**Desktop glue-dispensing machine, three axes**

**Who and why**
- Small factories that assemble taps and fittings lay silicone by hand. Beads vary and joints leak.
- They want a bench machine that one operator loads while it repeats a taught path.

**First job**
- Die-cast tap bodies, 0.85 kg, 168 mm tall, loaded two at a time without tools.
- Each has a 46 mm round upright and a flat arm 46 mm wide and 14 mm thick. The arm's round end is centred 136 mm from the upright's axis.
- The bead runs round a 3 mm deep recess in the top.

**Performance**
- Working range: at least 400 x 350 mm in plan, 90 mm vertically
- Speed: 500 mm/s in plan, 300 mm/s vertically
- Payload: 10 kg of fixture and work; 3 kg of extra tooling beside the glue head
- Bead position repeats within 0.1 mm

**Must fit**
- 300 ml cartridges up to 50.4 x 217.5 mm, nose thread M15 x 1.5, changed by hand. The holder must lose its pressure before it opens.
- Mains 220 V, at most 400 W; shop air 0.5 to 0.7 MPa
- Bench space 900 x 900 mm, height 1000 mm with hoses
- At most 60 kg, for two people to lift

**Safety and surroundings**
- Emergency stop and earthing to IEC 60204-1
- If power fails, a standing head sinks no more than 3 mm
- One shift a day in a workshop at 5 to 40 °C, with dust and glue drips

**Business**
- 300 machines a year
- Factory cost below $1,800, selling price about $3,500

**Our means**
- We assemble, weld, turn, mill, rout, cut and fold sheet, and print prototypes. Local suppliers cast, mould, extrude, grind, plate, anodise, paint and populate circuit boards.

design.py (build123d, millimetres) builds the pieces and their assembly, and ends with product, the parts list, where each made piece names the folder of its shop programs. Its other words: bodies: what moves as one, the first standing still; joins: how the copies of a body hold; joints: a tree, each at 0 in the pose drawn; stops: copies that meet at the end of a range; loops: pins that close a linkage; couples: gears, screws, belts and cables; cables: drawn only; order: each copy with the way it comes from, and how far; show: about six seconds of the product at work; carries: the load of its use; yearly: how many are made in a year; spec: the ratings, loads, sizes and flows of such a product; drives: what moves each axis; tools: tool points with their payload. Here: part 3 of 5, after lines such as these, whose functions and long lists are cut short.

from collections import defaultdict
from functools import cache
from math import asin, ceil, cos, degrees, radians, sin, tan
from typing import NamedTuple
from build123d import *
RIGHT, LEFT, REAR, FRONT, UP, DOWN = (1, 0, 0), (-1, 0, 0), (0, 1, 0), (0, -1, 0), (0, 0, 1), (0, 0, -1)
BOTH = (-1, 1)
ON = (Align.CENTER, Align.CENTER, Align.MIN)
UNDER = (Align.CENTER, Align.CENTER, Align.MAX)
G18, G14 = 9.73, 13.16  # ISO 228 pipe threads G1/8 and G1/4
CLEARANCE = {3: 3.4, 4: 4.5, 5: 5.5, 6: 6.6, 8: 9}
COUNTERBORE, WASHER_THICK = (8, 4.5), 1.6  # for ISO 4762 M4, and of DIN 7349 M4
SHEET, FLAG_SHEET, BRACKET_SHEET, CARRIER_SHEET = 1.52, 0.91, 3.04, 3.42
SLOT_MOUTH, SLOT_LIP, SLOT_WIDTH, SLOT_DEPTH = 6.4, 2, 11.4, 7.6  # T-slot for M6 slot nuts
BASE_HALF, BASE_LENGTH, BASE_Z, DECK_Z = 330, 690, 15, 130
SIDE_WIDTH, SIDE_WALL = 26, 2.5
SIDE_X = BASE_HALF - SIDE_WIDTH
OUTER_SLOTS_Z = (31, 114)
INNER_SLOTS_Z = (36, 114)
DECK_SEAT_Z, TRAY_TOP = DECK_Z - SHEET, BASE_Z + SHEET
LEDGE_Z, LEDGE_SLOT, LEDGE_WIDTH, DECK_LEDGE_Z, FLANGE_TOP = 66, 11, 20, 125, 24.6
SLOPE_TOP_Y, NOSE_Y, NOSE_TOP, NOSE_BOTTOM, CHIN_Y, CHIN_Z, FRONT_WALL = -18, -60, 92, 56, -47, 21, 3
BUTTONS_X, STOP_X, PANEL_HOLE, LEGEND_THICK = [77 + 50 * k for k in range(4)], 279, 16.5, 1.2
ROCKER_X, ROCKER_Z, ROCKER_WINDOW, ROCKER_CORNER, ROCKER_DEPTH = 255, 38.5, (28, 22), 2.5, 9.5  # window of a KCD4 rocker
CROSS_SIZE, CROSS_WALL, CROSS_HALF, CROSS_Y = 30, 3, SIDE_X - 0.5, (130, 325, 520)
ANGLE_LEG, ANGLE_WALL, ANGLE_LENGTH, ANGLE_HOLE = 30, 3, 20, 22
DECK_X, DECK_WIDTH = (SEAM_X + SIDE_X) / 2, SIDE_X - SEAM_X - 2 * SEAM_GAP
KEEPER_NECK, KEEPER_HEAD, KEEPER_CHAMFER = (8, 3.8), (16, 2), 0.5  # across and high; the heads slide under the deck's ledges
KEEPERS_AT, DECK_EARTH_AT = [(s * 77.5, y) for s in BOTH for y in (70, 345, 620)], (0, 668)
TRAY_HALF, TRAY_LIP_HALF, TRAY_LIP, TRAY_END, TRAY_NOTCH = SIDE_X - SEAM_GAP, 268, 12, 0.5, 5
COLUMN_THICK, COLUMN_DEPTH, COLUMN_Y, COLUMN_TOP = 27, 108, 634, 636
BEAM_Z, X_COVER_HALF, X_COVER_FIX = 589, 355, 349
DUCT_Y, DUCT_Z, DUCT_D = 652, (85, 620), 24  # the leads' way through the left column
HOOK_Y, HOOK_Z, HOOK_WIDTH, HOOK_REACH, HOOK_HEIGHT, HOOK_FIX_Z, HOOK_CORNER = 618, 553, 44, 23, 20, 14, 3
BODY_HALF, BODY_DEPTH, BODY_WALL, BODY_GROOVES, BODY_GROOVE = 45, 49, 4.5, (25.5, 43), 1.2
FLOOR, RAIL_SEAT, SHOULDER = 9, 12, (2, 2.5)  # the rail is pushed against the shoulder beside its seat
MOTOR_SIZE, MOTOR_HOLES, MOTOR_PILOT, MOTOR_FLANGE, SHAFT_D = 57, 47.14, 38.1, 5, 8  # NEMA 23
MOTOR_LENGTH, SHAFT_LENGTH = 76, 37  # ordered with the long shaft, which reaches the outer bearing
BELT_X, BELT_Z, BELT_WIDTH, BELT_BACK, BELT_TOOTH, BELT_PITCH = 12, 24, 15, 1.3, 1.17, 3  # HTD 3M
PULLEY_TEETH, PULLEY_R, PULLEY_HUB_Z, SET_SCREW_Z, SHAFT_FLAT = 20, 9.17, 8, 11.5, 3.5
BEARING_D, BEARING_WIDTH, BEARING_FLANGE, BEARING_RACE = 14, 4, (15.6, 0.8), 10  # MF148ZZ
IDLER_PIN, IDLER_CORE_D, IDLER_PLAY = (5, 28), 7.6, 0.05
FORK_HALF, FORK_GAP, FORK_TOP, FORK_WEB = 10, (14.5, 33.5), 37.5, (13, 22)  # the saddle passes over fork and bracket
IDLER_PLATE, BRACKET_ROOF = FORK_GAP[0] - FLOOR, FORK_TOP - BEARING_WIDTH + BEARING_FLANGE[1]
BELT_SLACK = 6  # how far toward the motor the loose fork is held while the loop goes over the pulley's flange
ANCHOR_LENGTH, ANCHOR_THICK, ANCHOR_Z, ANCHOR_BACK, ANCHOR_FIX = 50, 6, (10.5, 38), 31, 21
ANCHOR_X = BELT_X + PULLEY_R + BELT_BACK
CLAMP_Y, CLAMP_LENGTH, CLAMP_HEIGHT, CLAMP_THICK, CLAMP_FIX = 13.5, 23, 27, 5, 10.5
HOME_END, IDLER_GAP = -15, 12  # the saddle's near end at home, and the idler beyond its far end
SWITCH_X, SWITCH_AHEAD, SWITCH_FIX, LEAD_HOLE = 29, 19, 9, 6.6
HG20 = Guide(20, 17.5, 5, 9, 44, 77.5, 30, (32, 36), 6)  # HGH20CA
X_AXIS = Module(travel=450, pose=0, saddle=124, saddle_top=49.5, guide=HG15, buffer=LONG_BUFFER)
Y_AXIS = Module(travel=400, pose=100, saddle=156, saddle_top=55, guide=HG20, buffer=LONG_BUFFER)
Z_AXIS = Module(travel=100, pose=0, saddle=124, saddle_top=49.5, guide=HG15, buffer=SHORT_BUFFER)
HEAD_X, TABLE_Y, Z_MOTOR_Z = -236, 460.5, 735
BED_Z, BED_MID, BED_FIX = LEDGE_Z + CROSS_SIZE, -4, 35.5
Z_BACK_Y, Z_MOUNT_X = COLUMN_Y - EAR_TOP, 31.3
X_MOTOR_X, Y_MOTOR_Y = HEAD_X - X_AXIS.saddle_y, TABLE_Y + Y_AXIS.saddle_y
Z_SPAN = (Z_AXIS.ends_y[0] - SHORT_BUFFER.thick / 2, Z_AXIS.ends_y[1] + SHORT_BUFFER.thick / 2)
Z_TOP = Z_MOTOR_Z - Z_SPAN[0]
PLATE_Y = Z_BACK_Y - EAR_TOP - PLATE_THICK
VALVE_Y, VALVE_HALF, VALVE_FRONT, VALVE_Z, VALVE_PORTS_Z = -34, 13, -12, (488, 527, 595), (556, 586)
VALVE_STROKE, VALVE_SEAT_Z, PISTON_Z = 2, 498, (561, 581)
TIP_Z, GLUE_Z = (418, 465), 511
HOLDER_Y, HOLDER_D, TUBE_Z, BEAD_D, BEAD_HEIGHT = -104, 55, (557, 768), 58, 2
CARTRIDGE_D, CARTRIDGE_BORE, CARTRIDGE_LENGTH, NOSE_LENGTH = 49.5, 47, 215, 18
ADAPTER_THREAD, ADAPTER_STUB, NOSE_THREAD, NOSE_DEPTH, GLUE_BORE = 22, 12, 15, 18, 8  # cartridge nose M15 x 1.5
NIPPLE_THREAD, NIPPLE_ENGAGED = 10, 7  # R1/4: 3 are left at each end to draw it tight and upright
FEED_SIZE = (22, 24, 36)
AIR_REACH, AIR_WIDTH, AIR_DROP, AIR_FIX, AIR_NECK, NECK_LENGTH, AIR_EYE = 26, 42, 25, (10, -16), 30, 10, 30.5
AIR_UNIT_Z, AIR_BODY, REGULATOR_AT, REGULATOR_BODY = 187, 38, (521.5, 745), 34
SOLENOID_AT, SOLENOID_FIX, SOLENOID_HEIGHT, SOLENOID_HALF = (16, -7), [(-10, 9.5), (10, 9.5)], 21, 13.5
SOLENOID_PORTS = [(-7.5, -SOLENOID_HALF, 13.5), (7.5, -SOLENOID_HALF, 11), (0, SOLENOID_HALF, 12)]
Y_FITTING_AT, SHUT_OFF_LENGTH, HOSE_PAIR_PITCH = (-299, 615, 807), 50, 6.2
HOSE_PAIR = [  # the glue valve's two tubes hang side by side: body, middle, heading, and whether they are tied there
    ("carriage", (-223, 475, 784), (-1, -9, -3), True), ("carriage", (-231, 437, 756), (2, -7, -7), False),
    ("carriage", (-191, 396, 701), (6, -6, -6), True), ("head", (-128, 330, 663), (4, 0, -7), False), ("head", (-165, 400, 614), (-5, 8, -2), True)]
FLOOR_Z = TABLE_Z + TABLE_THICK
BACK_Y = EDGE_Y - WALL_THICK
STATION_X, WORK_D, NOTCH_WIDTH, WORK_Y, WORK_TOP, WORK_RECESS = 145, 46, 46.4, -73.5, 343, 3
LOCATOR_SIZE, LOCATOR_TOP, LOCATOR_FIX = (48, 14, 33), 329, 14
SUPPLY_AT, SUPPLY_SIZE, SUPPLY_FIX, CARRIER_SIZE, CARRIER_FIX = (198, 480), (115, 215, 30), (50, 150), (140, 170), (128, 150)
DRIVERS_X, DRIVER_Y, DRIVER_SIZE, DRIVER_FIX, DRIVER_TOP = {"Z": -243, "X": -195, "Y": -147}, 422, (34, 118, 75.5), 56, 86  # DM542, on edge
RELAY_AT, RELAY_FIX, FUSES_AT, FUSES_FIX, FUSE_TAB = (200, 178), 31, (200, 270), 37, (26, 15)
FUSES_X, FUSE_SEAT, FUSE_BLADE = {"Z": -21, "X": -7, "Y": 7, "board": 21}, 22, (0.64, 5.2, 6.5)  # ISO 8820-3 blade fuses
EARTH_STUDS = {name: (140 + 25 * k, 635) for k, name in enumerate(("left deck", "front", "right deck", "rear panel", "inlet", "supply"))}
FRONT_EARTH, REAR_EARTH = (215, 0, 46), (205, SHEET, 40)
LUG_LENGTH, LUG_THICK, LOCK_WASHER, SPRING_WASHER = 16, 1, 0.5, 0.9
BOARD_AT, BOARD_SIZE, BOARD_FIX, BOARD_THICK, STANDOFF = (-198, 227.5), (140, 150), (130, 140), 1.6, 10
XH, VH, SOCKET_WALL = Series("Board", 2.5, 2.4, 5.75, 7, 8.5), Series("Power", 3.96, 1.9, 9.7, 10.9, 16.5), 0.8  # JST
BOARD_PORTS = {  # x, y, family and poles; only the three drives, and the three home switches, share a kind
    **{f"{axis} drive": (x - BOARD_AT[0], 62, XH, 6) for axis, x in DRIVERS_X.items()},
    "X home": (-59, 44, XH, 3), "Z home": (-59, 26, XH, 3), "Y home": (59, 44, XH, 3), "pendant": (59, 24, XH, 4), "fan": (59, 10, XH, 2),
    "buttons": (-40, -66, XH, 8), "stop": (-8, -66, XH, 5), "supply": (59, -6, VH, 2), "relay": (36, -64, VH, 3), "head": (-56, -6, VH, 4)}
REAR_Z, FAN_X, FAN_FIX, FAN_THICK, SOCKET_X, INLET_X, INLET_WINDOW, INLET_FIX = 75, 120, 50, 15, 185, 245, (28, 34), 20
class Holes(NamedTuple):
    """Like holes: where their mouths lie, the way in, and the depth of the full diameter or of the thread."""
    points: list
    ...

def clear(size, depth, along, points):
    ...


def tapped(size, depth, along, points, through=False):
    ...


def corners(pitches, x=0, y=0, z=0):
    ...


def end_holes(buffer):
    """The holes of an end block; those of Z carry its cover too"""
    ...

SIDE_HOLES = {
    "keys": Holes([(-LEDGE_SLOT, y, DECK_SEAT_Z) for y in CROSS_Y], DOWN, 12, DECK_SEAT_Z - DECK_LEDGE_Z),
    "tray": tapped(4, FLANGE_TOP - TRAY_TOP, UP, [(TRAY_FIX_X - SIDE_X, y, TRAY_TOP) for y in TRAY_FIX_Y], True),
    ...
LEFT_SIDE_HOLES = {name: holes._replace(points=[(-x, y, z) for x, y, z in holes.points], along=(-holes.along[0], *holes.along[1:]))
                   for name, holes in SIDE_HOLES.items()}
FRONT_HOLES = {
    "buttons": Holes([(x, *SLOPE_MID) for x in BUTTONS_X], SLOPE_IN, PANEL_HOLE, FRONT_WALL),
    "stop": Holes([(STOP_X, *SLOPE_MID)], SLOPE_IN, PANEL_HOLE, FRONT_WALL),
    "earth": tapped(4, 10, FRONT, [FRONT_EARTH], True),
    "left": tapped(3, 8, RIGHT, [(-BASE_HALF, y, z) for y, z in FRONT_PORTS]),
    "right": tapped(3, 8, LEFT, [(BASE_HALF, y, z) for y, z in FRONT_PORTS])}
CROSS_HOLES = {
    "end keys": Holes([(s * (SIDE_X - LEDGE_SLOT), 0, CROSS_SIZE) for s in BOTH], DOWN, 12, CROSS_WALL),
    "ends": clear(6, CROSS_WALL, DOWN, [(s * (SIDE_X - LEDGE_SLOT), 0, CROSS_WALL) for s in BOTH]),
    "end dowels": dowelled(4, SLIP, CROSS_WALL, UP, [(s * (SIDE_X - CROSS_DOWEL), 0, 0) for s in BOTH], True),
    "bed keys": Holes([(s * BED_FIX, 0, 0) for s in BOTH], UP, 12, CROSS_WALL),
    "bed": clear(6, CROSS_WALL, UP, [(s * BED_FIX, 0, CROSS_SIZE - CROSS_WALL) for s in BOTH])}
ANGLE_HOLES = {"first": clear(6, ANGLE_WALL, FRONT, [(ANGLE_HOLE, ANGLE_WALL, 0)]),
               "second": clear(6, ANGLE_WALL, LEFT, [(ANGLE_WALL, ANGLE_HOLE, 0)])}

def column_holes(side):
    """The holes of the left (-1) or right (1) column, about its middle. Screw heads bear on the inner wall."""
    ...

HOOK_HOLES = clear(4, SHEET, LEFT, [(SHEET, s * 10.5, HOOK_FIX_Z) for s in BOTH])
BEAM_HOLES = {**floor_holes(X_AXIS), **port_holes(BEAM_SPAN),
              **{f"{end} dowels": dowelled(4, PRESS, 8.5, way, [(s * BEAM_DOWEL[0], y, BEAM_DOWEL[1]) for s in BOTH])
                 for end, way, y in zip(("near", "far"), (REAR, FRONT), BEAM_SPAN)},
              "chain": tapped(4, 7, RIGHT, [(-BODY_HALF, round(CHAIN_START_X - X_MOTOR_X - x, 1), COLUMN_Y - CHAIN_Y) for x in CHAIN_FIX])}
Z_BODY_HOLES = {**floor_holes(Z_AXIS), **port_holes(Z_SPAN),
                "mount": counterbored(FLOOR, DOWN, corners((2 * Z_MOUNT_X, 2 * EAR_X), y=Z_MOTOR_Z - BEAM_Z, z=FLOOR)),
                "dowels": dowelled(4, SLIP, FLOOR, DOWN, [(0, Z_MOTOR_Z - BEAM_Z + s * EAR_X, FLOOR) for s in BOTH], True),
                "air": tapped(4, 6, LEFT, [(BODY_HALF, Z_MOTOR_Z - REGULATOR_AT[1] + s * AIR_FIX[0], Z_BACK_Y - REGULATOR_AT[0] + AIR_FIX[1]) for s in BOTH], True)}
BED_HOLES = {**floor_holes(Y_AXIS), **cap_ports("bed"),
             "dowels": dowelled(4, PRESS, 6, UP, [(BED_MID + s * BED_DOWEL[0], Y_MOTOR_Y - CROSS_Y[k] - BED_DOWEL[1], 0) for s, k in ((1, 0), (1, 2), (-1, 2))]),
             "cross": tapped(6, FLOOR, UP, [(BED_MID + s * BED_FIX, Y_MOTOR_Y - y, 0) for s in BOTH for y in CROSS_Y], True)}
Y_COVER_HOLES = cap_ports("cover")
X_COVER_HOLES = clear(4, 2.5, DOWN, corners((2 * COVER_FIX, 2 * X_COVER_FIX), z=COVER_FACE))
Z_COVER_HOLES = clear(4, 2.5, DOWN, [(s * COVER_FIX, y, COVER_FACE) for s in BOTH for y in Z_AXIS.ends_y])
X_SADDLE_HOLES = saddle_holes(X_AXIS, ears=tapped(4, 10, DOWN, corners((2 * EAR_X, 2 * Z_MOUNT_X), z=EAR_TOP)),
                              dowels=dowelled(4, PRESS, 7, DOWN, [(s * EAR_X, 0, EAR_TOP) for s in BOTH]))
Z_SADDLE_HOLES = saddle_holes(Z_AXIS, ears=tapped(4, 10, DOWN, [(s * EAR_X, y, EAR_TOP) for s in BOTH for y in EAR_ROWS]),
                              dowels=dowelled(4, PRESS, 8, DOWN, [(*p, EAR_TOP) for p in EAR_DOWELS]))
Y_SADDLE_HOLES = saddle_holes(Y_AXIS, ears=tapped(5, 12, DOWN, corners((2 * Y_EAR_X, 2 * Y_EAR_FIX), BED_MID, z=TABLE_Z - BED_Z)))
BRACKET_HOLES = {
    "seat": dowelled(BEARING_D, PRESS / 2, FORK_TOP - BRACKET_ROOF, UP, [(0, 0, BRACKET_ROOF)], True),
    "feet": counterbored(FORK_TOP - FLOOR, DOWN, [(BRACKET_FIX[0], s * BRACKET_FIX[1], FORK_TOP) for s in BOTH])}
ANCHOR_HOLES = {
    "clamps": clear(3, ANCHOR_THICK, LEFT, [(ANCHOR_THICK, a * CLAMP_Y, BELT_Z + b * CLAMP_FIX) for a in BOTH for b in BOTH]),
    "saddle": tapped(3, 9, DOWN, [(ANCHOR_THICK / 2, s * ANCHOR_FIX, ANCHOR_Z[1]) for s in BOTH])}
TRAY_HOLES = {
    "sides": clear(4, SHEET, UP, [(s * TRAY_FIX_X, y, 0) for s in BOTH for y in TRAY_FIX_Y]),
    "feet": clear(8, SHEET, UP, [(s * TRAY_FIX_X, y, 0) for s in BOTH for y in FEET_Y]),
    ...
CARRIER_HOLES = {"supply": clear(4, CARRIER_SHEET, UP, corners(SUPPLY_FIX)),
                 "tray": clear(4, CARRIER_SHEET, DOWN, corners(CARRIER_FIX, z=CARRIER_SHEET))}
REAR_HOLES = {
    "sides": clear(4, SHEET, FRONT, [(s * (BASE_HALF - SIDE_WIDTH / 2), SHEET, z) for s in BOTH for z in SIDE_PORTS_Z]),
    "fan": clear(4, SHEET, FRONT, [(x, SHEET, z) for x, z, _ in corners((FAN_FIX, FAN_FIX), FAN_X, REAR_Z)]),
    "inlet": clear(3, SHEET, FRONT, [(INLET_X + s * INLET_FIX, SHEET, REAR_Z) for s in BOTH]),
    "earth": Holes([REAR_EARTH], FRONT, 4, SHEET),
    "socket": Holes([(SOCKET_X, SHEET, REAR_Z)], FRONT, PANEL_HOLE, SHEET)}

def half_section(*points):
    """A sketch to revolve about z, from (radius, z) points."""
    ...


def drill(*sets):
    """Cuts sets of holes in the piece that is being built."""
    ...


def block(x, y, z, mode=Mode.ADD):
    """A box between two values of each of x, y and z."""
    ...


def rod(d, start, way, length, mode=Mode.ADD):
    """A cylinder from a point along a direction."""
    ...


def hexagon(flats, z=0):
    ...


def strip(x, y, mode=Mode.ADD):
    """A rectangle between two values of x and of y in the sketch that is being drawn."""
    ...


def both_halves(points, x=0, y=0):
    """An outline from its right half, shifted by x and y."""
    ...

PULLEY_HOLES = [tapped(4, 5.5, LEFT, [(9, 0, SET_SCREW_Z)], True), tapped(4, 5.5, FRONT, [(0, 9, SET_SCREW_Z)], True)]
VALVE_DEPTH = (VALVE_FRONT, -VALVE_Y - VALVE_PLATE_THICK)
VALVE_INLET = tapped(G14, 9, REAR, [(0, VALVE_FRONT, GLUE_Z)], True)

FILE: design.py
def make_valve_body():
    with BuildPart() as body:
        block((-VALVE_HALF, VALVE_HALF), VALVE_DEPTH, VALVE_Z[:2])
        chamfer(body.edges().filter_by(Axis.Z), 2)
        extrude(hexagon(14, VALVE_Z[0]), -16)
        rod(15, (0, 0, TIP_Z[1]), UP, VALVE_Z[0] - TIP_Z[1] - 16)
        rod(8, (0, 0, TIP_Z[1]), DOWN, 7)
        rod(3, (0, 0, TIP_Z[1] - 7), UP, 40, Mode.SUBTRACT)  # outlet, suck-back chamber, seat and feed chamber
        rod(10, (0, 0, VALVE_SEAT_Z), DOWN, 7.5, Mode.SUBTRACT)
        rod(5.5, (0, 0, VALVE_SEAT_Z), UP, 4, Mode.SUBTRACT)
        rod(8, (0, 0, VALVE_SEAT_Z + 4), UP, 16, Mode.SUBTRACT)
        rod(4.06, (0, 0, VALVE_Z[1]), DOWN, 10, Mode.SUBTRACT)
        drill(VALVE_INLET)
    return body.part


def make_valve_stem():  # piston, stem and the poppet that shuts from below
    with BuildPart() as stem:
        rod(18, (0, 0, PISTON_Z[0]), UP, PISTON_Z[1] - PISTON_Z[0])
        rod(4, (0, 0, PISTON_Z[0]), DOWN, 44)
        rod(2.5, (0, 0, VALVE_SEAT_Z), UP, 20)
        rod(7, (0, 0, VALVE_SEAT_Z), DOWN, 3)
    return stem.part


def make_tip():
    length = TIP_Z[1] - TIP_Z[0]
    with BuildPart() as tip:
        revolve(half_section((0.8, -length), (1.2, -length), (7, 0), (4, 0), (4, -8), (3, -8)), Axis.Z)
    return tip.part


NIPPLE_LENGTH = VALVE_Y + VALVE_FRONT - HOLDER_Y - FEED_SIZE[1] / 2 + 2 * NIPPLE_ENGAGED


def make_nipple():  # taper threads R1/4, sealed with PTFE tape and turned on until the feed block stands upright; drawn parallel
    with BuildPart() as nipple:
        Cylinder(G14 / 2, NIPPLE_LENGTH, align=ON)
        rod(16, (0, 0, NIPPLE_THREAD), UP, NIPPLE_LENGTH - 2 * NIPPLE_THREAD)
        extrude(hexagon(17, NIPPLE_THREAD + 3), 14)
        Hole(GLUE_BORE / 2)
    return nipple.part


def make_cartridge():  # 300 ml, nose M15 x 1.5
    with BuildPart() as cartridge:
        Cylinder(CARTRIDGE_D / 2, CARTRIDGE_LENGTH, align=ON)
        Cylinder(NOSE_THREAD / 2, NOSE_LENGTH, align=UNDER)
        rod(CARTRIDGE_BORE, (0, 0, 2), UP, CARTRIDGE_LENGTH, Mode.SUBTRACT)
        Hole(5)
    return cartridge.part


def make_cartridge_piston():
    with BuildPart() as piston:
        Cylinder(CARTRIDGE_BORE / 2, 22, align=ON)
        rod(CARTRIDGE_BORE - 3, (0, 0, 2), UP, 20, Mode.SUBTRACT)
    return piston.part


FITTING_LENGTH, ELBOW_RISE, ELBOW_REACH = 14, 12, 15


def make_straight_fitting():
    with BuildPart() as fitting:
        Cylinder(G18 / 2, 6, align=UNDER)
        extrude(hexagon(12), 7)
        Cylinder(5.75, FITTING_LENGTH, align=ON)
        Hole(2)
        rod(6, (0, 0, 3), UP, FITTING_LENGTH, Mode.SUBTRACT)
    return fitting.part


def make_elbow(thread, tube, stub, ring=0, needle=0):
    with BuildPart() as elbow:
        Cylinder(tube / 2 + 2.7, ELBOW_RISE + tube / 2 + 3.5, align=ON)
        fillet(elbow.edges().group_by(Axis.Z)[-1], 1)
        Cylinder(thread / 2, stub, align=UNDER)
        extrude(hexagon(2 * tube), 4)
        rod(tube + 4.8, (0, 0, ELBOW_RISE), RIGHT, ELBOW_REACH)
        if ring:
            rod(tube + 7, (ELBOW_REACH, 0, ELBOW_RISE), RIGHT, ring)
        if needle:
            rod(6, (0, 0, ELBOW_RISE + tube / 2 + 3.5), UP, needle)
        rod(min(thread - 2.5, tube - 2), (0, 0, -stub), UP, stub + ELBOW_RISE, Mode.SUBTRACT)
        rod(tube, (-2, 0, ELBOW_RISE), RIGHT, ELBOW_REACH + ring + 2, Mode.SUBTRACT)
    return elbow.part


def make_release_ring(tube):
    with BuildPart() as ring:
        Cylinder(tube / 2 + 1.5, 2, align=ON)
        rod(tube + 7, (0, 0, 2), UP, 2)
        Hole(tube / 2 + 0.1)
    return ring.part


def make_y_fitting():
    with BuildPart() as fitting:
        with BuildSketch(Plane.YZ):
            SlotCenterToCenter(14, 14)
        extrude(amount=5, both=True)
        rod(13, (-17, 0, 0), RIGHT, 13)
        for s in BOTH:
            rod(13.5, (0, s * 7, 0), RIGHT, 17)
            rod(7 + s, (-2, s * 7, 0), RIGHT, 19, Mode.SUBTRACT)
        rod(6, (-17, 0, 0), RIGHT, 16, Mode.SUBTRACT)
        block((-3, 1), (-7, 7), (-2, 2), Mode.SUBTRACT)
    return fitting.part

SOLENOID_HOLES = [tapped(G18, 7, REAR, SOLENOID_PORTS[:2], True), tapped(G18, 7, FRONT, SOLENOID_PORTS[2:], True)]


def make_solenoid_valve():
    with BuildPart() as valve:
        block((-22, 17), (-SOLENOID_HALF, SOLENOID_HALF), (3, SOLENOID_HEIGHT))
        block((-15, 14), (-SOLENOID_HALF, SOLENOID_HALF), (0, 3))
        block((-9, 9), (-7, 7), (10, 14), Mode.SUBTRACT)
        drill(*SOLENOID_HOLES, clear(3, SOLENOID_HEIGHT, UP, [(x, y, 0) for x, y in SOLENOID_FIX]))
    return valve.part


def make_solenoid_coil():
    with BuildPart() as coil:
        block((-66, -42), (-SOLENOID_HALF, SOLENOID_HALF), (3, SOLENOID_HEIGHT))
        fillet(coil.edges().filter_by(Axis.X), 2)
        block((-42, -41), (-11, 11), (5, 19))
        block((-41, -22), (-SOLENOID_HALF, SOLENOID_HALF), (3, SOLENOID_HEIGHT))
        rod(5, (-36, -SOLENOID_HALF, 13), FRONT, 1.5)  # hand override
    return coil.part


def make_solenoid_end_cap():
    with BuildPart() as cap:
        block((17, 23), (-SOLENOID_HALF, SOLENOID_HALF), (3, SOLENOID_HEIGHT))
        drill(Holes([(23, s * 8, 12 + s * 4) for s in BOTH], LEFT, 5, 1.5))
    return cap.part


REGULATOR_HOLES = {way: tapped(G18, 7, tuple(-Vector(way)), [tuple((Vector(way) + Vector(DOWN)) * REGULATOR_BODY / 2)], True)
                   for way in (REAR, FRONT, LEFT)}
AIR_UNIT_HOLES = {FRONT: tapped(G14, 9, REAR, [(0, -1.5 * AIR_BODY, -AIR_BODY / 2)], True),
                  REAR: tapped(G14, 9, FRONT, [(0, AIR_BODY / 2, -AIR_BODY / 2)], True)}


def make_regulator():
    with BuildPart() as regulator:
        Box(REGULATOR_BODY, REGULATOR_BODY, REGULATOR_BODY, align=UNDER)
        chamfer(regulator.edges().filter_by(Axis.Z), 4)
        Cylinder(AIR_NECK / 2, NECK_LENGTH, align=ON)
        rod(5, (0, -REGULATOR_BODY / 2, -REGULATOR_BODY / 2), REAR, REGULATOR_BODY, Mode.SUBTRACT)
        drill(*REGULATOR_HOLES.values())
    return regulator.part


def make_bonnet(length):
    with BuildPart() as bonnet:
        revolve(half_section((0, NECK_LENGTH), (14, NECK_LENGTH), (11, 22), (13, 22), (12.5, length - 2), (10.5, length), (0, length)), Axis.Z)
    return bonnet.part


def make_air_unit():
    """The two bodies of the service unit; the one with the knob stands at the origin."""
    with BuildPart() as unit:
        with BuildSketch():
            with Locations((0, 0), (0, -AIR_BODY)):
                RectangleRounded(AIR_BODY, AIR_BODY, 3)
        extrude(amount=-AIR_BODY)
        Cylinder(AIR_NECK / 2, NECK_LENGTH, align=ON)
        rod(7, (0, AIR_BODY / 2, -AIR_BODY / 2), FRONT, 2 * AIR_BODY, Mode.SUBTRACT)
        drill(*AIR_UNIT_HOLES.values())
    return unit.part


SHUT_OFF_INLET = tapped(G14, 9, DOWN, [(0, 0, SHUT_OFF_LENGTH)], True)


def make_shut_off_valve():  # slid back, its sleeve shuts the shop's air off and vents the holder through the regulators
    with BuildPart() as valve:
        extrude(hexagon(19), SHUT_OFF_LENGTH)
        Cylinder(G14 / 2, 8, align=UNDER)
        rod(26, (0, 0, 9), UP, 24)
        Hole(3.5)
        drill(SHUT_OFF_INLET)
    return valve.part


def make_sight_dome():
    with BuildPart() as dome:
        revolve(half_section((0, 0), (8, 0), (8, 5), (10, 5), (10, 17), (6, 18), (5, 21), (0, 22)), Axis.Z)
    return dome.part


def make_bowl():
    with BuildPart() as bowl:
        Cylinder(16, 62, align=UNDER)
        fillet(bowl.edges().group_by(Axis.Z)[0], 11)
        offset(amount=-2.5, openings=bowl.faces().sort_by(Axis.Z)[-1])
        rod(8, (0, 0, -61), DOWN, 6)
    return bowl.part


def make_gauge():
    with BuildPart() as gauge:
        revolve(half_section((0, -6), (G18 / 2, -6), (G18 / 2, 0), (7, 0), (7, 6), (12, 6), (20, 13), (20, 33), (18, 33), (18, 31.5), (0, 31.5)), Axis.Z)
    return gauge.part


# ================================================================ bought: electrics
def switch_barrel(length):
    """M16 barrel with two solder tags, down from z = 0."""
    Cylinder(8, 14, align=UNDER)
    Cylinder(7.3, length, align=UNDER)
    for s in BOTH:
        block((s * 3 - 0.4, s * 3 + 0.4), (-1.5, 1.5), (-length - 5, -length))


def make_push_button():
    with BuildPart() as button:
        revolve(half_section((0, 0), (9, 0), (9, 1), (7.5, 2.5), (6.2, 2.5), (6.2, 1.5), (5.8, 1.5), (5.8, 4), (5, 4.6), (0, 4.6)), Axis.Z)
        switch_barrel(22)
    return button.part


def make_legend_plate():
    with BuildPart() as plate:
        with BuildSketch() as outline:
            Circle(10.5)
            strip((-10.5, 10.5), (0, 23))
            fillet(outline.vertices().group_by(Axis.Y)[-1], 1.5)
            Circle(8.1, mode=Mode.SUBTRACT)
        extrude(amount=LEGEND_THICK)
        block((-7, 7), (12, 20), (LEGEND_THICK / 2, LEGEND_THICK), Mode.SUBTRACT)
    return plate.part


def make_legend_card():
    with BuildPart() as card:
        block((-7, 7), (12, 20), (LEGEND_THICK / 2, LEGEND_THICK))
    return card.part


def make_stop_button():
    with BuildPart() as button:
        rod(30, (0, 0, 10), UP, 10)
        fillet(button.edges().group_by(Axis.Z)[-1], 4)
        Cylinder(10, 10, align=ON)
        switch_barrel(22)
    return button.part


def make_rocker_switch():
    wide, high = ROCKER_WINDOW
    with BuildPart() as switch:
        with BuildSketch():
            RectangleRounded(wide - 0.4, high - 0.4, 0.5)
        extrude(amount=-17)
        Box(wide + 3, high + 3, 2, align=ON)
        with BuildSketch(Plane.XZ):  # spring catches behind the panel
            Polygon(*both_halves([(wide / 2 - 0.3, -9), (wide / 2 + 0.6, -FRONT_WALL)]), align=None)
        extrude(amount=4, both=True)
        with Locations((0, 0, -17)):
            with GridLocations(12, 10, 2, 2):
                Box(0.8, 6.3, 7, align=UNDER)
    return switch.part


def make_rocker():
    with BuildPart() as rocker:
        with BuildSketch(Plane.XZ):
            Polygon((-11, 2), (11, 2), (11, 3), (0, 3.5), (-10, 6.5), align=None)
        extrude(amount=8.5, both=True)
    return rocker.part


SUPPLY_HOLES = tapped(4, 3, UP, corners(SUPPLY_FIX))  # LRS-350: 3 deep at most from below
TERMINALS_X = [9.5 * k for k in range(-4, 5)]  # three plus, three minus, earth, neutral, live


def make_power_supply():
    front = -SUPPLY_SIZE[1] / 2
    with BuildPart() as supply:
        Box(*SUPPLY_SIZE, align=ON)
        block((-56, 56), (front, front + 16), (6, 30), Mode.SUBTRACT)
        block((-44, 44), (front, front + 13), (6, 20))
        for x in TERMINALS_X:
            block((x - 4, x + 4), (front, front + 11), (15, 20), Mode.SUBTRACT)
            rod(6.5, (x, front + 6, 15), UP, 2.5)
        with BuildSketch(Plane.XY.offset(SUPPLY_SIZE[2])):
            with GridLocations(9, 60, 10, 3):
                Rectangle(4, 44)
        extrude(amount=-1, mode=Mode.SUBTRACT)
        drill(SUPPLY_HOLES)
    return supply.part


def make_stepper_driver():
    thick, length, high = DRIVER_SIZE
    with BuildPart() as driver:
        Box(thick, length, 3, align=ON)
        Box(thick, length - 18, high, align=ON)
        with Locations((thick / 2, 0, 3)):
            with GridLocations(0, 10, 1, 9):
                Box(16, 6, high, align=ON, mode=Mode.SUBTRACT)
        for y in ((-43, -13), (3, 41)):  # plug-in terminals
            block((-7, 7), y, (high, DRIVER_TOP))
        with BuildSketch():
            with Locations([(0, s * (DRIVER_FIX + 3)) for s in BOTH]):
                SlotCenterToCenter(6, CLEARANCE[4], rotation=90)
        extrude(amount=3, mode=Mode.SUBTRACT)
    return driver.part


def fuse_blades(grip=0, mode=Mode.ADD):
    with GridLocations(0, 9.3, 1, 2):
        Box(FUSE_BLADE[0] - grip, *FUSE_BLADE[1:], align=UNDER, mode=mode)


def make_fuse_block():
    with BuildPart() as holder:
        Box(2 * FUSES_FIX + 10, 14, 3, align=ON)
        Box(60, 36, FUSE_SEAT, align=ON)
        with Locations([(x, 0, FUSE_SEAT) for x in FUSES_X.values()]):
            fuse_blades(0.06, Mode.SUBTRACT)
        with Locations([(x, 0, FUSE_TAB[1]) for x in FUSES_X.values()]):
            Box(6.3, 2 * FUSE_TAB[0], 0.8)
        block((FUSES_X["Z"], FUSES_X["Y"]), (-21, -18), (FUSE_TAB[1] - 0.4, FUSE_TAB[1] + 0.4))  # link between the drives' inputs
        drill(clear(4, 3, UP, [(s * FUSES_FIX, 0, 0) for s in BOTH]))
    return holder.part


def make_fuse():
    with BuildPart() as fuse:
        Box(5, 19, 12, align=ON)
        fuse_blades()
    return fuse.part


def make_inrush_limiter():  # its leads lie against the relay's two middle tabs
    with BuildPart() as limiter:
        rod(30, (0, 34, 20), REAR, 5)
        for s in BOTH:
            rod(1, (s * 6.9, 19, 20), REAR, 16)
    return limiter.part


def make_stop_relay():
    with BuildPart() as relay:
        Box(72, 14, 3, align=ON)
        Box(51, 34, 36, align=ON)
        with Locations([(x, 21, 20) for x in (-18, -6, 6, 18)] + [(x, -21, 20) for x in (-3, 3)]):
            Box(0.8, 8, 6.3)
        drill(clear(4, 3, UP, [(s * RELAY_FIX, 0, 0) for s in BOTH]))
    return relay.part


def make_board_socket(series, poles):
    length = series.pitch * poles + series.ends
    with BuildPart() as socket:
        Box(length, series.depth, series.height, align=ON)
        with Locations((0, 0, SOCKET_WALL)):
            Box(length - 2 * SOCKET_WALL, series.depth - 2 * SOCKET_WALL, series.height, align=ON, mode=Mode.SUBTRACT)
        block((-0.6, 0.6), (0, series.depth), (3, series.height), Mode.SUBTRACT)  # keyway
    return socket.part


def make_board_plug(series, poles):
    length = series.pitch * poles + series.ends
    with BuildPart() as plug:
        with Locations((0, 0, series.top)):
            Box(length - 2 * SOCKET_WALL, series.depth - 2 * SOCKET_WALL + 0.06, series.top - SOCKET_WALL, align=UNDER)
            Box(length, series.depth, 1.2, align=UNDER)
        block((-0.5, 0.5), (0, series.depth / 2), (3.5, series.top))  # key
    return plug.part


def make_motor_plug():
    with BuildPart() as plug:
        Box(15.8, 8.5, 7, align=ON)
        Hole(3.1)
    return plug.part


def make_earth_lug():
    with BuildPart() as lug:
        Cylinder(4.5, LUG_THICK, align=ON)
        block((0, LUG_LENGTH), (-2.5, 2.5), (0, LUG_THICK))
        block((9, LUG_LENGTH), (-2.5, 2.5), (0, 5))
        Hole(2.15)
    return lug.part


def make_fan():
    with BuildPart() as fan:
        with BuildSketch():
            RectangleRounded(60, 60, 4)
            Circle(28.5, mode=Mode.SUBTRACT)
            Circle(12)
        extrude(amount=FAN_THICK)
        with Locations((0, 0, FAN_THICK / 2)):
            with PolarLocations(20, 7):
                Box(18, 14, 1, rotation=(45, 0, 0))
        drill(clear(4, FAN_THICK, UP, corners((FAN_FIX, FAN_FIX))))
    return fan.part


def make_mains_inlet():  # IEC 60320 C14 with fuse drawer and filter
    with BuildPart() as inlet:
        with BuildSketch():
            RectangleRounded(2 * INLET_FIX + 9, INLET_WINDOW[1] + 3, 4)
        extrude(amount=3)
        Box(INLET_WINDOW[0] - 1, INLET_WINDOW[1] - 1, 42, align=UNDER)
        with BuildSketch(Plane.XY.offset(3)):
            Polygon(*both_halves([(12, -3), (12, 8), (7, 13)]), align=None)
        extrude(amount=-17, mode=Mode.SUBTRACT)
        with Locations((-7, 3, -14), (7, 3, -14), (0, 7, -14)):
            Box(2, 4, 14, align=ON)
        block((-11, 11), (-14, -6), (3, 4))
        drill(clear(3, 3, UP, [(s * INLET_FIX, 0, 0) for s in BOTH]))
    return inlet.part


def make_pendant_socket():
    with BuildPart() as socket:
        Cylinder(9.5, 2, align=ON)
        Cylinder(8, 8, align=ON)
        rod(13, (0, 0, 2), UP, 6, Mode.SUBTRACT)
        with PolarLocations(3.5, 4):
            Cylinder(0.75, 7, align=ON)
        switch_barrel(15)
    return socket.part


SPOUT_Y = BACK_Y - NOTCH_WIDTH / 2 - WORK_Y


def make_tap_body():
    """The work: a tap's body, whose top plate is to be glued into its recess."""
    high, rest, r = WORK_TOP - FLOOR_Z, LOCATOR_TOP - FLOOR_Z, WORK_D / 2
    with BuildPart() as tap:
        with BuildSketch():
            with Locations((0, SPOUT_Y / 2)):
                SlotCenterToCenter(SPOUT_Y, WORK_D - 0.2, rotation=90)
        extrude(amount=high)
        with BuildSketch(Plane.YZ) as throat:
            strip((0, 200), (-1, rest))
            fillet(throat.vertices().sort_by_distance((0, rest))[0], 45)
        extrude(amount=r, both=True, mode=Mode.SUBTRACT)
        Cylinder(r, high, align=ON)
        with BuildSketch(Plane.XY.offset(high)):
            with Locations((0, SPOUT_Y / 2)):
                SlotCenterToCenter(SPOUT_Y, WORK_D - 4, rotation=90)
        extrude(amount=-WORK_RECESS, mode=Mode.SUBTRACT)
        Hole(r - 4)
        block((4 - r, r - 4), (76, 90), (high - 11, high), Mode.SUBTRACT)
        for x, y in ((-12, 34), (12, 34), (0, 58), (-12, 104), (12, 104), (0, 140)):
            rod(6, (x, y, high - WORK_RECESS), UP, 1.5)
    return tap.part


# ================================================================ where each copy stands, in the order of assembly
PLACES = defaultdict(list)
BODIES = defaultdict(list, frame=[])
JOINS, JOINTS, COUPLES, STOPS, DRIVES = [], [], [], [], []
HERE = Location()


def at(point, z=UP, x=None):
    """A place whose z, and if it matters whose x, point the given ways."""
    return Plane(point, x_dir=x or (RIGHT if abs(z[0]) < 0.5 else REAR), z_dir=z).location


def numbers(vector):
    return [round(v, 4) for v in Vector(vector)]


def spot(place, point):
    return numbers((place * Pos(*point)).position)


def heading(place, way):
    return numbers(Vector(spot(place, way)) - place.position)


class Bench:
    """Notes the place and the body of each copy, and the step that fits it."""

    def __init__(self, body, frame=HERE, steps=None):
        self.body, self.frame, self.steps = body, frame, [] if steps is None else steps

    def on(self, body=None, frame=HERE):
        """Goes on with the same steps, on another body or in another frame."""
        return Bench(body or self.body, self.frame * frame, self.steps)

    def aside(self, body=None, frame=HERE):
        """Begins a group that is built aside."""
        return Bench(body or self.body, self.frame * frame)

    def also(self, piece, *places, join=None):
        """Adds copies to the last step: the other parts of a bought unit."""
        names = []
        for place in places or [HERE]:
            PLACES[piece].append(self.frame * place)
            names.append(f"{piece}-{len(PLACES[piece])}")
        BODIES[self.body] += names
        self.steps[-1]["put"] += names
        JOINS.extend([name, *join] for name in names if join)
        return names

    def put(self, piece, *places, way=None, travel=30, join=None, in_place=None):
        """Fits copies of a piece, which come along their own z unless a way is given."""
        source = heading(self.frame, way) if way else heading(self.frame * (places or [HERE])[0], UP)
        self.steps.append({"put": [], **({"in_place": in_place} if in_place else {"from": source, "travel": travel})})
        return self.also(piece, *places, join=join)

    def mount(self, name, group, way, travel):
        self.steps += [{"group": name, "steps": group.steps}, {"put": ["@" + name], "from": heading(self.frame, way), "travel": travel}]

    def by(self, *moves):
        """Gives the last step several straight moves, from its place outward."""
        self.steps[-1]["path"] = [heading(self.frame, move) for move in moves]

    def pin(self, piece, holes, dowel="Dowel 4x12", depth=None):
        """Presses dowels into a piece, to the floor of their holes or so deep."""
        self.put(dowel, *holes.seats(-(depth or holes.depth)), join=(*piece, "press"))


X_FRAME = at((X_MOTOR_X, COLUMN_Y, BEAM_Z), FRONT, DOWN)
Y_FRAME = at((BED_MID, Y_MOTOR_Y, BED_Z), UP, LEFT)
Z_FRAME = at((HEAD_X, Z_BACK_Y, Z_MOTOR_Z), FRONT, LEFT)
HEAD_FRAME = Pos(HEAD_X, PLATE_Y, 0)
TOP_FRAME = Pos(HEAD_X, Z_BACK_Y, Z_TOP)
SOLENOID_FRAME = TOP_FRAME * Pos(*SOLENOID_AT, BRACKET_SHEET)
REGULATOR_FRAME = at((HEAD_X - BODY_HALF - AIR_REACH, *REGULATOR_AT), FRONT)
AIR_UNIT_FRAME = Pos(-BASE_HALF - COLUMN_THICK - AIR_REACH, COLUMN_Y, AIR_UNIT_Z)
ROCKER_FRAME = at((ROCKER_X, CHIN_Y, ROCKER_Z), FRONT)
COLUMN_FRAMES = {s: Pos(s * (BASE_HALF + COLUMN_THICK / 2), COLUMN_Y, 0) for s in BOTH}
TUBE_ENDS, LUGS = {}, {}


def motor_socket(ahead=0):
    return BELT_X, MOTOR_SIZE / 2 + 6 + ahead, 10 - MOTOR_LENGTH


def fit_earth(bench, seat, name, turn, fastener="Nut M4"):
    """A toothed washer that bites through the coat, one lug turned by so many degrees, a spring washer, and what draws them tight."""
    lug = seat * Location((0, 0, LOCK_WASHER), (0, 0, turn))
    bench.put("Toothed washer", seat)
    bench.put("Earth lug", lug)
    bench.put("Spring washer", seat * Pos(0, 0, LOCK_WASHER + LUG_THICK))
    bench.put(fastener, seat * Pos(0, 0, LOCK_WASHER + LUG_THICK + SPRING_WASHER))
    LUGS[name] = bench.frame * lug


# A motor of 2 N m gives 200 N at the belt when it stands, and 100 N at top speed. The controller ramps each axis at 3.5 m/s2 at most:
# the work stays in its seat, and Z asks 83 N with its payload. Each strand of a belt is tensioned to 110 N.
THRUST = {"rated": 100, "peak": 200, "acceleration": 3500}


def build_module(bench, housing, name, axis, holes, saddle_fixings, moves, speed):
    """Fills a trough with its guide, motor, belt, home switch, saddle and stops."""
    guide, buffer, slide = axis.guide, axis.buffer, Pos(0, axis.saddle_y, 0)
    rotor_body, idler_body, braked = f"{name} rotor", f"{name} idler", axis is Z_AXIS
    bench.put(f"{name} rail", Pos(axis.rail_x, axis.rail_y, RAIL_SEAT), travel=50)
    bench.put("Cap screw M5x18" if guide is HG20 else "Cap screw M4x16", *holes["rail"].seats(guide.grip), travel=50)
    bench.on(moves, slide).put(f"Guide block {guide.width}", *[Pos(axis.rail_x, s * axis.saddle / 4, RAIL_SEAT) for s in BOTH],
                               way=FRONT, travel=axis.saddle_y + axis.saddle)

    motor = bench.aside(frame=Pos(BELT_X, 0, 0))
    stator = motor.put("Braked motor 76" if braked else "Motor 76")
    rotor = motor.on(rotor_body).also("Braked rotor 76" if braked else "Rotor 76")
    if braked:
        motor.also("Brake", Pos(0, 0, -MOTOR_LENGTH))
    pulley = motor.on(rotor_body).put("Pulley")
    for hole in PULLEY_HOLES:
        motor.on(rotor_body).put("Set screw M4x5", *hole.seats(-0.5), travel=10)
    bench.mount(f"{name} motor", motor, DOWN, 45)
    bench.put("Cap screw M4x12", *holes["motor"].seats(MOTOR_FLANGE), travel=130)
    bench.put("Motor plug", at(motor_socket(), REAR), travel=10)
    bench.put("Lead bush", *holes["lead"].seats(), travel=12, join=(*housing, "press"))
    bench.put("Home switch", Pos(SWITCH_X, axis.switch_y, FLOOR), travel=50)
    bench.put("Cap screw M3x8", *holes["switch"].seats(3), travel=50)

    # The open belt is threaded through the fork on the bench and clamped into a loop, which goes over the pulley while the fork is loose.
    loop = bench.aside()
    idler, grip = loop.on(frame=Pos(BELT_X, axis.idler_y, 0)), loop.on(moves, slide * Pos(ANCHOR_X, axis.anchor_y, 0))
    fork = idler.put("Idler block")
    rim = idler.on(idler_body).put("Idler", way=FRONT)
    idler.also("Idler core")
    idler.put("Idler pin", Pos(0, 0, (FLOOR + FORK_TOP - IDLER_PIN[1]) / 2), join=(*fork, "press"))
    belt = loop.put(f"{name} belt", Pos(BELT_X, 0, BELT_Z), in_place="threaded")
    grip.put("Belt anchor", way=RIGHT)
    clamps = grip.put("Belt clamp", *[at((-BELT_BACK, s * CLAMP_Y, BELT_Z), RIGHT) for s in BOTH], way=LEFT, travel=10)
    grip.by((-5, 0, 0), (0, 0, 40))
    grip.put("Home flag", at((ANCHOR_THICK, 0, BELT_Z), RIGHT))
    grip.put("Cap screw M3x12", *ANCHOR_HOLES["clamps"].seats(FLAG_SHEET)[:2], *ANCHOR_HOLES["clamps"].seats()[2:])
    bench.mount(f"{name} belt", loop, FRONT, BELT_SLACK)
    bench.by((0, -BELT_SLACK, 0), (0, 0, 50))
    bench.put("Cap screw M4x12", *holes["idler"].seats(IDLER_PLATE), travel=50)

    support, race = bench.aside(frame=Pos(BELT_X, 0, 0)), Pos(0, 0, FORK_TOP - BEARING_WIDTH)
    support.put("Bearing outer ring", race, way=DOWN, join=(*support.put("Pulley bracket"), "press"))
    support.on(rotor_body).also("Bearing inner ring", race, join=(*rotor, "press"))
    bench.mount(f"{name} pulley bracket", support, UP, 50)
    bench.on(frame=Pos(BELT_X, 0, 0)).put("Cap screw M4x30", *BRACKET_HOLES["feet"].seats(-COUNTERBORE[1]), travel=50)

    rider = bench.on(moves, slide)
    carrier = rider.put(f"{name} saddle")
    rider.put("Cap screw M5x18" if guide is HG20 else "Cap screw M4x14", *saddle_fixings["blocks"].seats(), travel=40)
    if "dowels" in saddle_fixings:
        rider.pin(carrier, saddle_fixings["dowels"])
    # With the cover off, a spanner frees the belt's anchor from the side; the saddle keeps its load.
    rider.put("Hexagon screw M3x25" if guide is HG20 else "Hexagon screw M3x16", *saddle_fixings["anchor"].seats(), travel=40)

    near, far = bench.aside(frame=Pos(0, axis.ends_y[0], 0)), bench.aside(frame=Pos(0, axis.ends_y[1], 0))
    for end in (near, far):
        end.put("Z end block" if axis is Z_AXIS else "End block")
    bumpers = near.put(f"Bumper {buffer.bumper}", at((0, buffer.thick / 2, buffer.z), REAR))
    far.put(f"Stop post {buffer.post}", at((0, -buffer.thick / 2, buffer.z), FRONT))
    bumpers += far.put(f"Bumper {buffer.bumper}", at((0, -buffer.thick / 2 - buffer.post, buffer.z), FRONT))
    bench.mount(f"{name} near stop", near, UP, 50)
    bench.mount(f"{name} far stop", far, UP, 50)
    bench.put("Cap screw M4x16", *[Pos(0, y, 0) * seat for y in axis.ends_y for seat in end_holes(buffer)["feet"].seats()], travel=60)
    bench.put("Cap screw M4x20", Pos(0, axis.ends_y[1], 0) * end_holes(buffer)["tension"].seats(-buffer.sunk)[0])

    sense = round(sum(heading(bench.frame, REAR)))
    home = HOME_END + axis.saddle / 2 - axis.saddle_y
    ends = [sense * home, sense * (home + axis.travel)]
    JOINTS.append({"name": name, "type": "slide", "on": bench.body, "moves": moves, "range": sorted(ends),
                   "at": spot(bench.frame, (axis.rail_x, axis.saddle_y, RAIL_SEAT + guide.height)), "axis": heading(bench.frame, (0, sense, 0))})
    for body, y in ((rotor_body, 0), (idler_body, axis.idler_y)):
        JOINTS.append({"name": body, "type": "hinge", "on": bench.body, "moves": body,
                       "at": spot(bench.frame, (BELT_X, y, BELT_Z)), "axis": heading(bench.frame, UP)})
    COUPLES.append({"follows": rotor_body, "drive": name, "ratio": sense * 360 / (PULLEY_TEETH * BELT_PITCH),
                    "between": pulley + clamps[:1], "belt": belt[0]})
    COUPLES.append({"follows": idler_body, "drive": rotor_body, "between": rim + pulley, "belt": belt[0]})
    STOPS.extend({"joint": name, "at": end, "between": carrier + [bumper]} for end, bumper in zip(ends, bumpers))
    DRIVES.append({"joint": name, "by": stator + rotor, **THRUST, "speed": speed, "brake": braked})


def build_base(shop):
    for s, piece, holes in ((1, "Right side", SIDE_HOLES), (-1, "Left side", LEFT_SIDE_HOLES)):
        side, out = shop.on(frame=Pos(s * SIDE_X, 0, 0)), (s, 0, 0)
        profile = side.put(piece)
        side.pin(profile, holes["cross dowels"], depth=7)
        side.pin(profile, holes["column dowels"], "Dowel 6x32")
        nuts = [at((-s * LEDGE_SLOT, y, LEDGE_Z - SLOT_LIP), UP, REAR) for y in CROSS_Y]
        nuts += [at((s * SLOT_LIP, ANGLE_HOLE, z), (-s, 0, 0)) for z in INNER_SLOTS_Z]
        side.put("Slot nut", *nuts, way=FRONT, travel=CROSS_Y[-1] + 20)
        side.put("Slot nut", *[at((s * (SIDE_WIDTH - SLOT_LIP), COLUMN_Y + y, z), out) for _, y, z in column_holes(s)["base"].points], way=REAR, travel=110)
    members = [Pos(0, y, LEDGE_Z) for y in CROSS_Y]
    shop.put("Cross member", *members, travel=6)
    shop.by((0, 0, 6), (0, -CROSS_Y[-1] - 20, 0))
    shop.put("Cap screw M6x10", *[member * seat for member in members for seat in CROSS_HOLES["ends"].seats()], travel=80)

    post = shop.on(frame=at((BASE_HALF, 12, OUTER_SLOTS_Z[0]), RIGHT))  # for a wrist strap
    post.put("Slot nut", Pos(0, 0, -SLOT_LIP), way=LEFT)
    stud = post.aside()
    stud.put("Cap screw M6x12", Pos(0, 0, 5.5))
    stud.put("Nut M6", way=DOWN)
    post.mount("earth post", stud, UP, 20)

    front = shop.aside()
    member = front.put("Front member")
    for s in BOTH:
        front.put("Slot nut", *[at((s * (SIDE_X - ANGLE_HOLE), -SLOT_LIP, z), REAR) for z in INNER_SLOTS_Z], way=(s, 0, 0), travel=60)
    for seat in FRONT_HOLES["buttons"].seats():
        front.put("Legend card", seat, join=(*front.put("Legend plate", seat), "glue"))
    front.put("Push button", *FRONT_HOLES["buttons"].seats(LEGEND_THICK))
    front.put("Stop button", *FRONT_HOLES["stop"].seats())
    front.put("Panel nut", *FRONT_HOLES["buttons"].exits(), *FRONT_HOLES["stop"].exits(), travel=80)
    front.put("Rocker switch", ROCKER_FRAME, join=(*member, "snap"))
    front.also("Rocker", ROCKER_FRAME)
    fit_earth(front, *FRONT_HOLES["earth"].seats(), "front", 180, "Button screw M4x8")
    for s, ports in ((-1, "left"), (1, "right")):
        front.put("Corner cap", at((s * (BASE_HALF + SHEET / 2) - SHEET / 2, 0, 0), RIGHT), way=(s, 0, 0))
        front.put("Button screw M3x8", *FRONT_HOLES[ports].seats(SHEET))
    shop.mount("front", front, FRONT, 30)
    for bracket in (Location((s * SIDE_X, 0, z), (0, 0, 45 + s * 45)) for s in BOTH for z in INNER_SLOTS_Z):
        shop.on(frame=bracket).put("Corner bracket", way=(0.7, 0.7, 0), travel=60)
        for hole in ANGLE_HOLES.values():
            shop.on(frame=bracket).put("Cap screw M6x10", *hole.seats())


def build_y_axis(shop):
    bed = shop.aside(frame=Y_FRAME)
    housing = bed.put("Y bed")
    bed.pin(housing, BED_HOLES["dowels"])
    build_module(bed, housing, "Y", Y_AXIS, BED_HOLES, Y_SADDLE_HOLES, "table", speed=500)
    shop.mount("Y module", bed, UP, 130)
    shop.on(frame=Y_FRAME).put("Cap screw M6x12", *BED_HOLES["cross"].seats(CROSS_WALL), travel=50)
    shop.on(frame=Y_FRAME).put("Y cover")
    for ports, y, ways in (("front cap", 0, (FRONT, RIGHT)), ("rear cap", BASE_LENGTH, (REAR, LEFT))):
        shop.put("Y cap", at((0, y, DECK_Z), *ways))
        shop.on(frame=Y_FRAME).put("Button screw M3x8", *BED_HOLES[ports].seats(SHEET), *Y_COVER_HOLES[ports].seats(SHEET))


def build_floor(shop):
    """Tray and feet go on while the base is flat and light. From here on it stands, and nothing more comes from below."""
    tray = shop.aside(frame=Pos(0, 0, BASE_Z))
    pressed = (*tray.put("Tray"), "press")
    tray.put("Clinch nut", *TRAY_HOLES["nuts"].seats(), *TRAY_HOLES["carrier"].seats(), join=pressed)
    tray.put("Standoff", *[Pos(*p) for p in TRAY_HOLES["board"].points], way=DOWN, join=pressed)
    tray.put("Earth stud", *[Pos(*p) for p in EARTH_STUDS.values()], way=DOWN, join=pressed)
    shop.mount("tray", tray, DOWN, 45)
    shop.on(frame=tray.frame).put("Button screw M4x8", *TRAY_HOLES["sides"].seats())
    shop.on(frame=tray.frame).put("Foot", *TRAY_HOLES["feet"].seats())

def build_electrics(shop):
    """The supply slides in from behind; all else goes in through the open deck."""
    top = shop.on(frame=Pos(0, 0, TRAY_TOP))
    supply = top.aside(frame=Pos(*SUPPLY_AT))
    supply.put("Supply carrier")
    supply.put("Power supply", Pos(0, 0, CARRIER_SHEET))
    supply.put("Button screw M4x6", *CARRIER_HOLES["supply"].seats())
    top.mount("supply", supply, UP, TRAY_LIP + 2)
    top.by((0, 0, TRAY_LIP + 2), (0, 330, 0))
    top.on(frame=Pos(*SUPPLY_AT)).put("Cap screw M4x8", *CARRIER_HOLES["tray"].seats(), travel=120)
    for name, point in EARTH_STUDS.items():
        fit_earth(top, Pos(*point), f"to {name}", {"left deck": 180, "rear panel": 90}.get(name, 270))
    top.put("Stepper driver", *[Pos(x, DRIVER_Y) for x in DRIVERS_X.values()], travel=120)
    relay = top.aside(frame=Pos(*RELAY_AT))
    relay.put("Inrush limiter", way=REAR, join=(*relay.put("Stop relay"), "solder"))
    top.mount("relay", relay, UP, 120)
    holder = top.put("Fuse block", Pos(*FUSES_AT), travel=120)
    for name, x in FUSES_X.items():
        top.put("Fuse 2 A" if name == "board" else "Fuse 5 A", Pos(*FUSES_AT) * Pos(x, 0, FUSE_SEAT), travel=90, join=(*holder, "press"))
    top.put("Cap screw M4x8", *[Pos(x, y, 3) for x, y, _ in TRAY_HOLES["nuts"].points], travel=120)

    seat = shop.on(frame=Pos(*BOARD_AT, BASE_Z + STANDOFF))
    card = seat.aside()
    board = card.put("Motion board")
    sockets = [card.put(f"{series.name} socket {poles}", Pos(x, y, BOARD_THICK), join=(*board, "solder")) for x, y, series, poles in BOARD_PORTS.values()]
    seat.mount("board", card, UP, 120)
    shop.put("Button screw M3x8", *[Pos(x, y, BASE_Z + STANDOFF + BOARD_THICK) for x, y, _ in TRAY_HOLES["board"].points], travel=120)
    for socket, (x, y, series, poles) in zip(sockets, BOARD_PORTS.values()):
        seat.put(f"{series.name} plug {poles}", Pos(x, y, BOARD_THICK), join=(*socket, "press"))


def close_base(shop):
    """The deck panels slide in from behind, and the rear panel shuts them in; with its four screws out, the base opens from above."""
    for s, name in ((1, "right deck"), (-1, "left deck")):
        deck = shop.aside(frame=Pos(s * DECK_X, 0, DECK_SEAT_Z))
        panel = deck.put("Deck panel")
        deck.put("Flush stud", *[at((*p, SHEET), DOWN) for p in (*KEEPERS_AT, DECK_EARTH_AT)], way=UP, join=(*panel, "press"))
        deck.put("Deck keeper", *[at((*p, 0), DOWN) for p in KEEPERS_AT])
        deck.put("Nut M4", *[at((*p, -KEEPER_NECK[1] - KEEPER_HEAD[1]), DOWN) for p in KEEPERS_AT])
        fit_earth(deck, at((*DECK_EARTH_AT, 0), DOWN), name, 90)
        shop.mount(name, deck, REAR, BASE_LENGTH + 10)

    rear = shop.aside(frame=Pos(0, BASE_LENGTH, 0))
    panel = rear.put("Rear panel")
    rear.put("Earth stud", at(REAR_EARTH, FRONT), way=REAR, join=(*panel, "press"))
    fit_earth(rear, *REAR_HOLES["earth"].exits(), "rear panel", 180)
    rear.put("Fan", at((FAN_X, 0, REAR_Z), FRONT))
    rear.put("Button screw M4x25", *REAR_HOLES["fan"].seats())
    rear.put("Lock nut M4", *REAR_HOLES["fan"].exits(FAN_THICK))
    rear.put("Mains inlet", at((INLET_X, SHEET, REAR_Z), REAR, LEFT), travel=50)
    rear.put("Button screw M3x10", *REAR_HOLES["inlet"].seats(3))
    rear.put("Lock nut M3", *REAR_HOLES["inlet"].exits(), travel=50)
    rear.put("Pendant socket", *REAR_HOLES["socket"].seats())
    rear.put("Panel nut", at((SOCKET_X, 0, REAR_Z), FRONT))
    shop.mount("rear panel", rear, REAR, 50)
    shop.on(frame=rear.frame).put("Button screw M4x10", *REAR_HOLES["sides"].seats())


def build_bridge(shop):
    """The left column goes on its dowels, then the beam on that; the right column slides on to the dowels of both base and beam."""
    left, right = (shop.on(frame=COLUMN_FRAMES[s]) for s in BOTH)
    left.put("Left column", way=LEFT)
    left.put("Cap screw M6x10", *column_holes(-1)["base"].seats(), travel=40)
    shop.put("Side grommet", at((-SIDE_X, DUCT_Y, DUCT_Z[0]), RIGHT), join=("Left column-1", "snap"))
    shop.put("Column grommet", at((-BASE_HALF, DUCT_Y, DUCT_Z[1]), RIGHT), join=("Left column-1", "snap"))
    beam = shop.aside(frame=X_FRAME)
    housing = beam.put("X beam")
    for end in ("near", "far"):
        beam.pin(housing, BEAM_HOLES[f"{end} dowels"])
    build_module(beam, housing, "X", X_AXIS, BEAM_HOLES, X_SADDLE_HOLES, "carriage", speed=500)
    shop.mount("X module", beam, RIGHT, 30)
    left.put("Cap screw M5x12", *column_holes(-1)["beam"].seats(), travel=40)
    right.put("Right column", way=RIGHT)
    right.put("Cap screw M6x10", *column_holes(1)["base"].seats(), travel=40)
    right.put("Cap screw M5x12", *column_holes(1)["beam"].seats(), travel=40)
    for s in BOTH:
        post, holes = shop.on(frame=COLUMN_FRAMES[s]), column_holes(s)
        post.put("Column cap", Pos(0, 0, COLUMN_TOP))
        post.put("Button screw M3x8", *holes["cap"].seats(SHEET))
    cover = shop.on(frame=X_FRAME * Pos(0, -X_MOTOR_X, 0))
    cover.put("X cover")
    cover.put("Button screw M4x16", *X_COVER_HOLES.seats())
    hook = shop.on(frame=Pos(BASE_HALF + COLUMN_THICK, HOOK_Y, HOOK_Z))
    hook.put("Pendant hook", way=RIGHT)
    hook.put("Button screw M4x6", *HOOK_HOLES.seats())


def build_z_axis(shop):
    body = shop.on("carriage", Z_FRAME)
    housing = body.put("Z body")
    body.put("Cap screw M4x12", *Z_BODY_HOLES["mount"].seats(-COUNTERBORE[1]), travel=60)
    build_module(body, housing, "Z", Z_AXIS, Z_BODY_HOLES, Z_SADDLE_HOLES, "head", speed=300)
    body.put("Z cover")
    body.put("Button screw M4x16", *Z_COVER_HOLES.seats())
    shop.on("carriage").put("Z top plate", TOP_FRAME)
    body.put("Button screw M5x12", *Z_BODY_HOLES["near ports"].seats(BRACKET_SHEET))
    shop.on("carriage").put("Z bottom cap", Pos(HEAD_X, Z_BACK_Y, Z_MOTOR_Z - Z_SPAN[1] - SHEET), way=DOWN)
    body.put("Button screw M5x12", *Z_BODY_HOLES["far ports"].seats(SHEET))


def fit_tube_end(bench, name, piece, place):
    """Screws in a push-in fitting, and notes where its tube leaves it."""
    bench.put(piece, place)
    mouth = place * (Pos(0, 0, FITTING_LENGTH) if piece == "Straight fitting" else at((ELBOW_REACH, 0, ELBOW_RISE), RIGHT))
    if piece not in ("Supply elbow", "Restrictor"):
        bench.also("Release ring", mouth)
    TUBE_ENDS[name] = (bench.body, bench.frame * mouth)


PAIR_PLACES = [(body, at(point, way, Vector(way).cross(Vector(REAR)))) for body, point, way, _ in HOSE_PAIR]
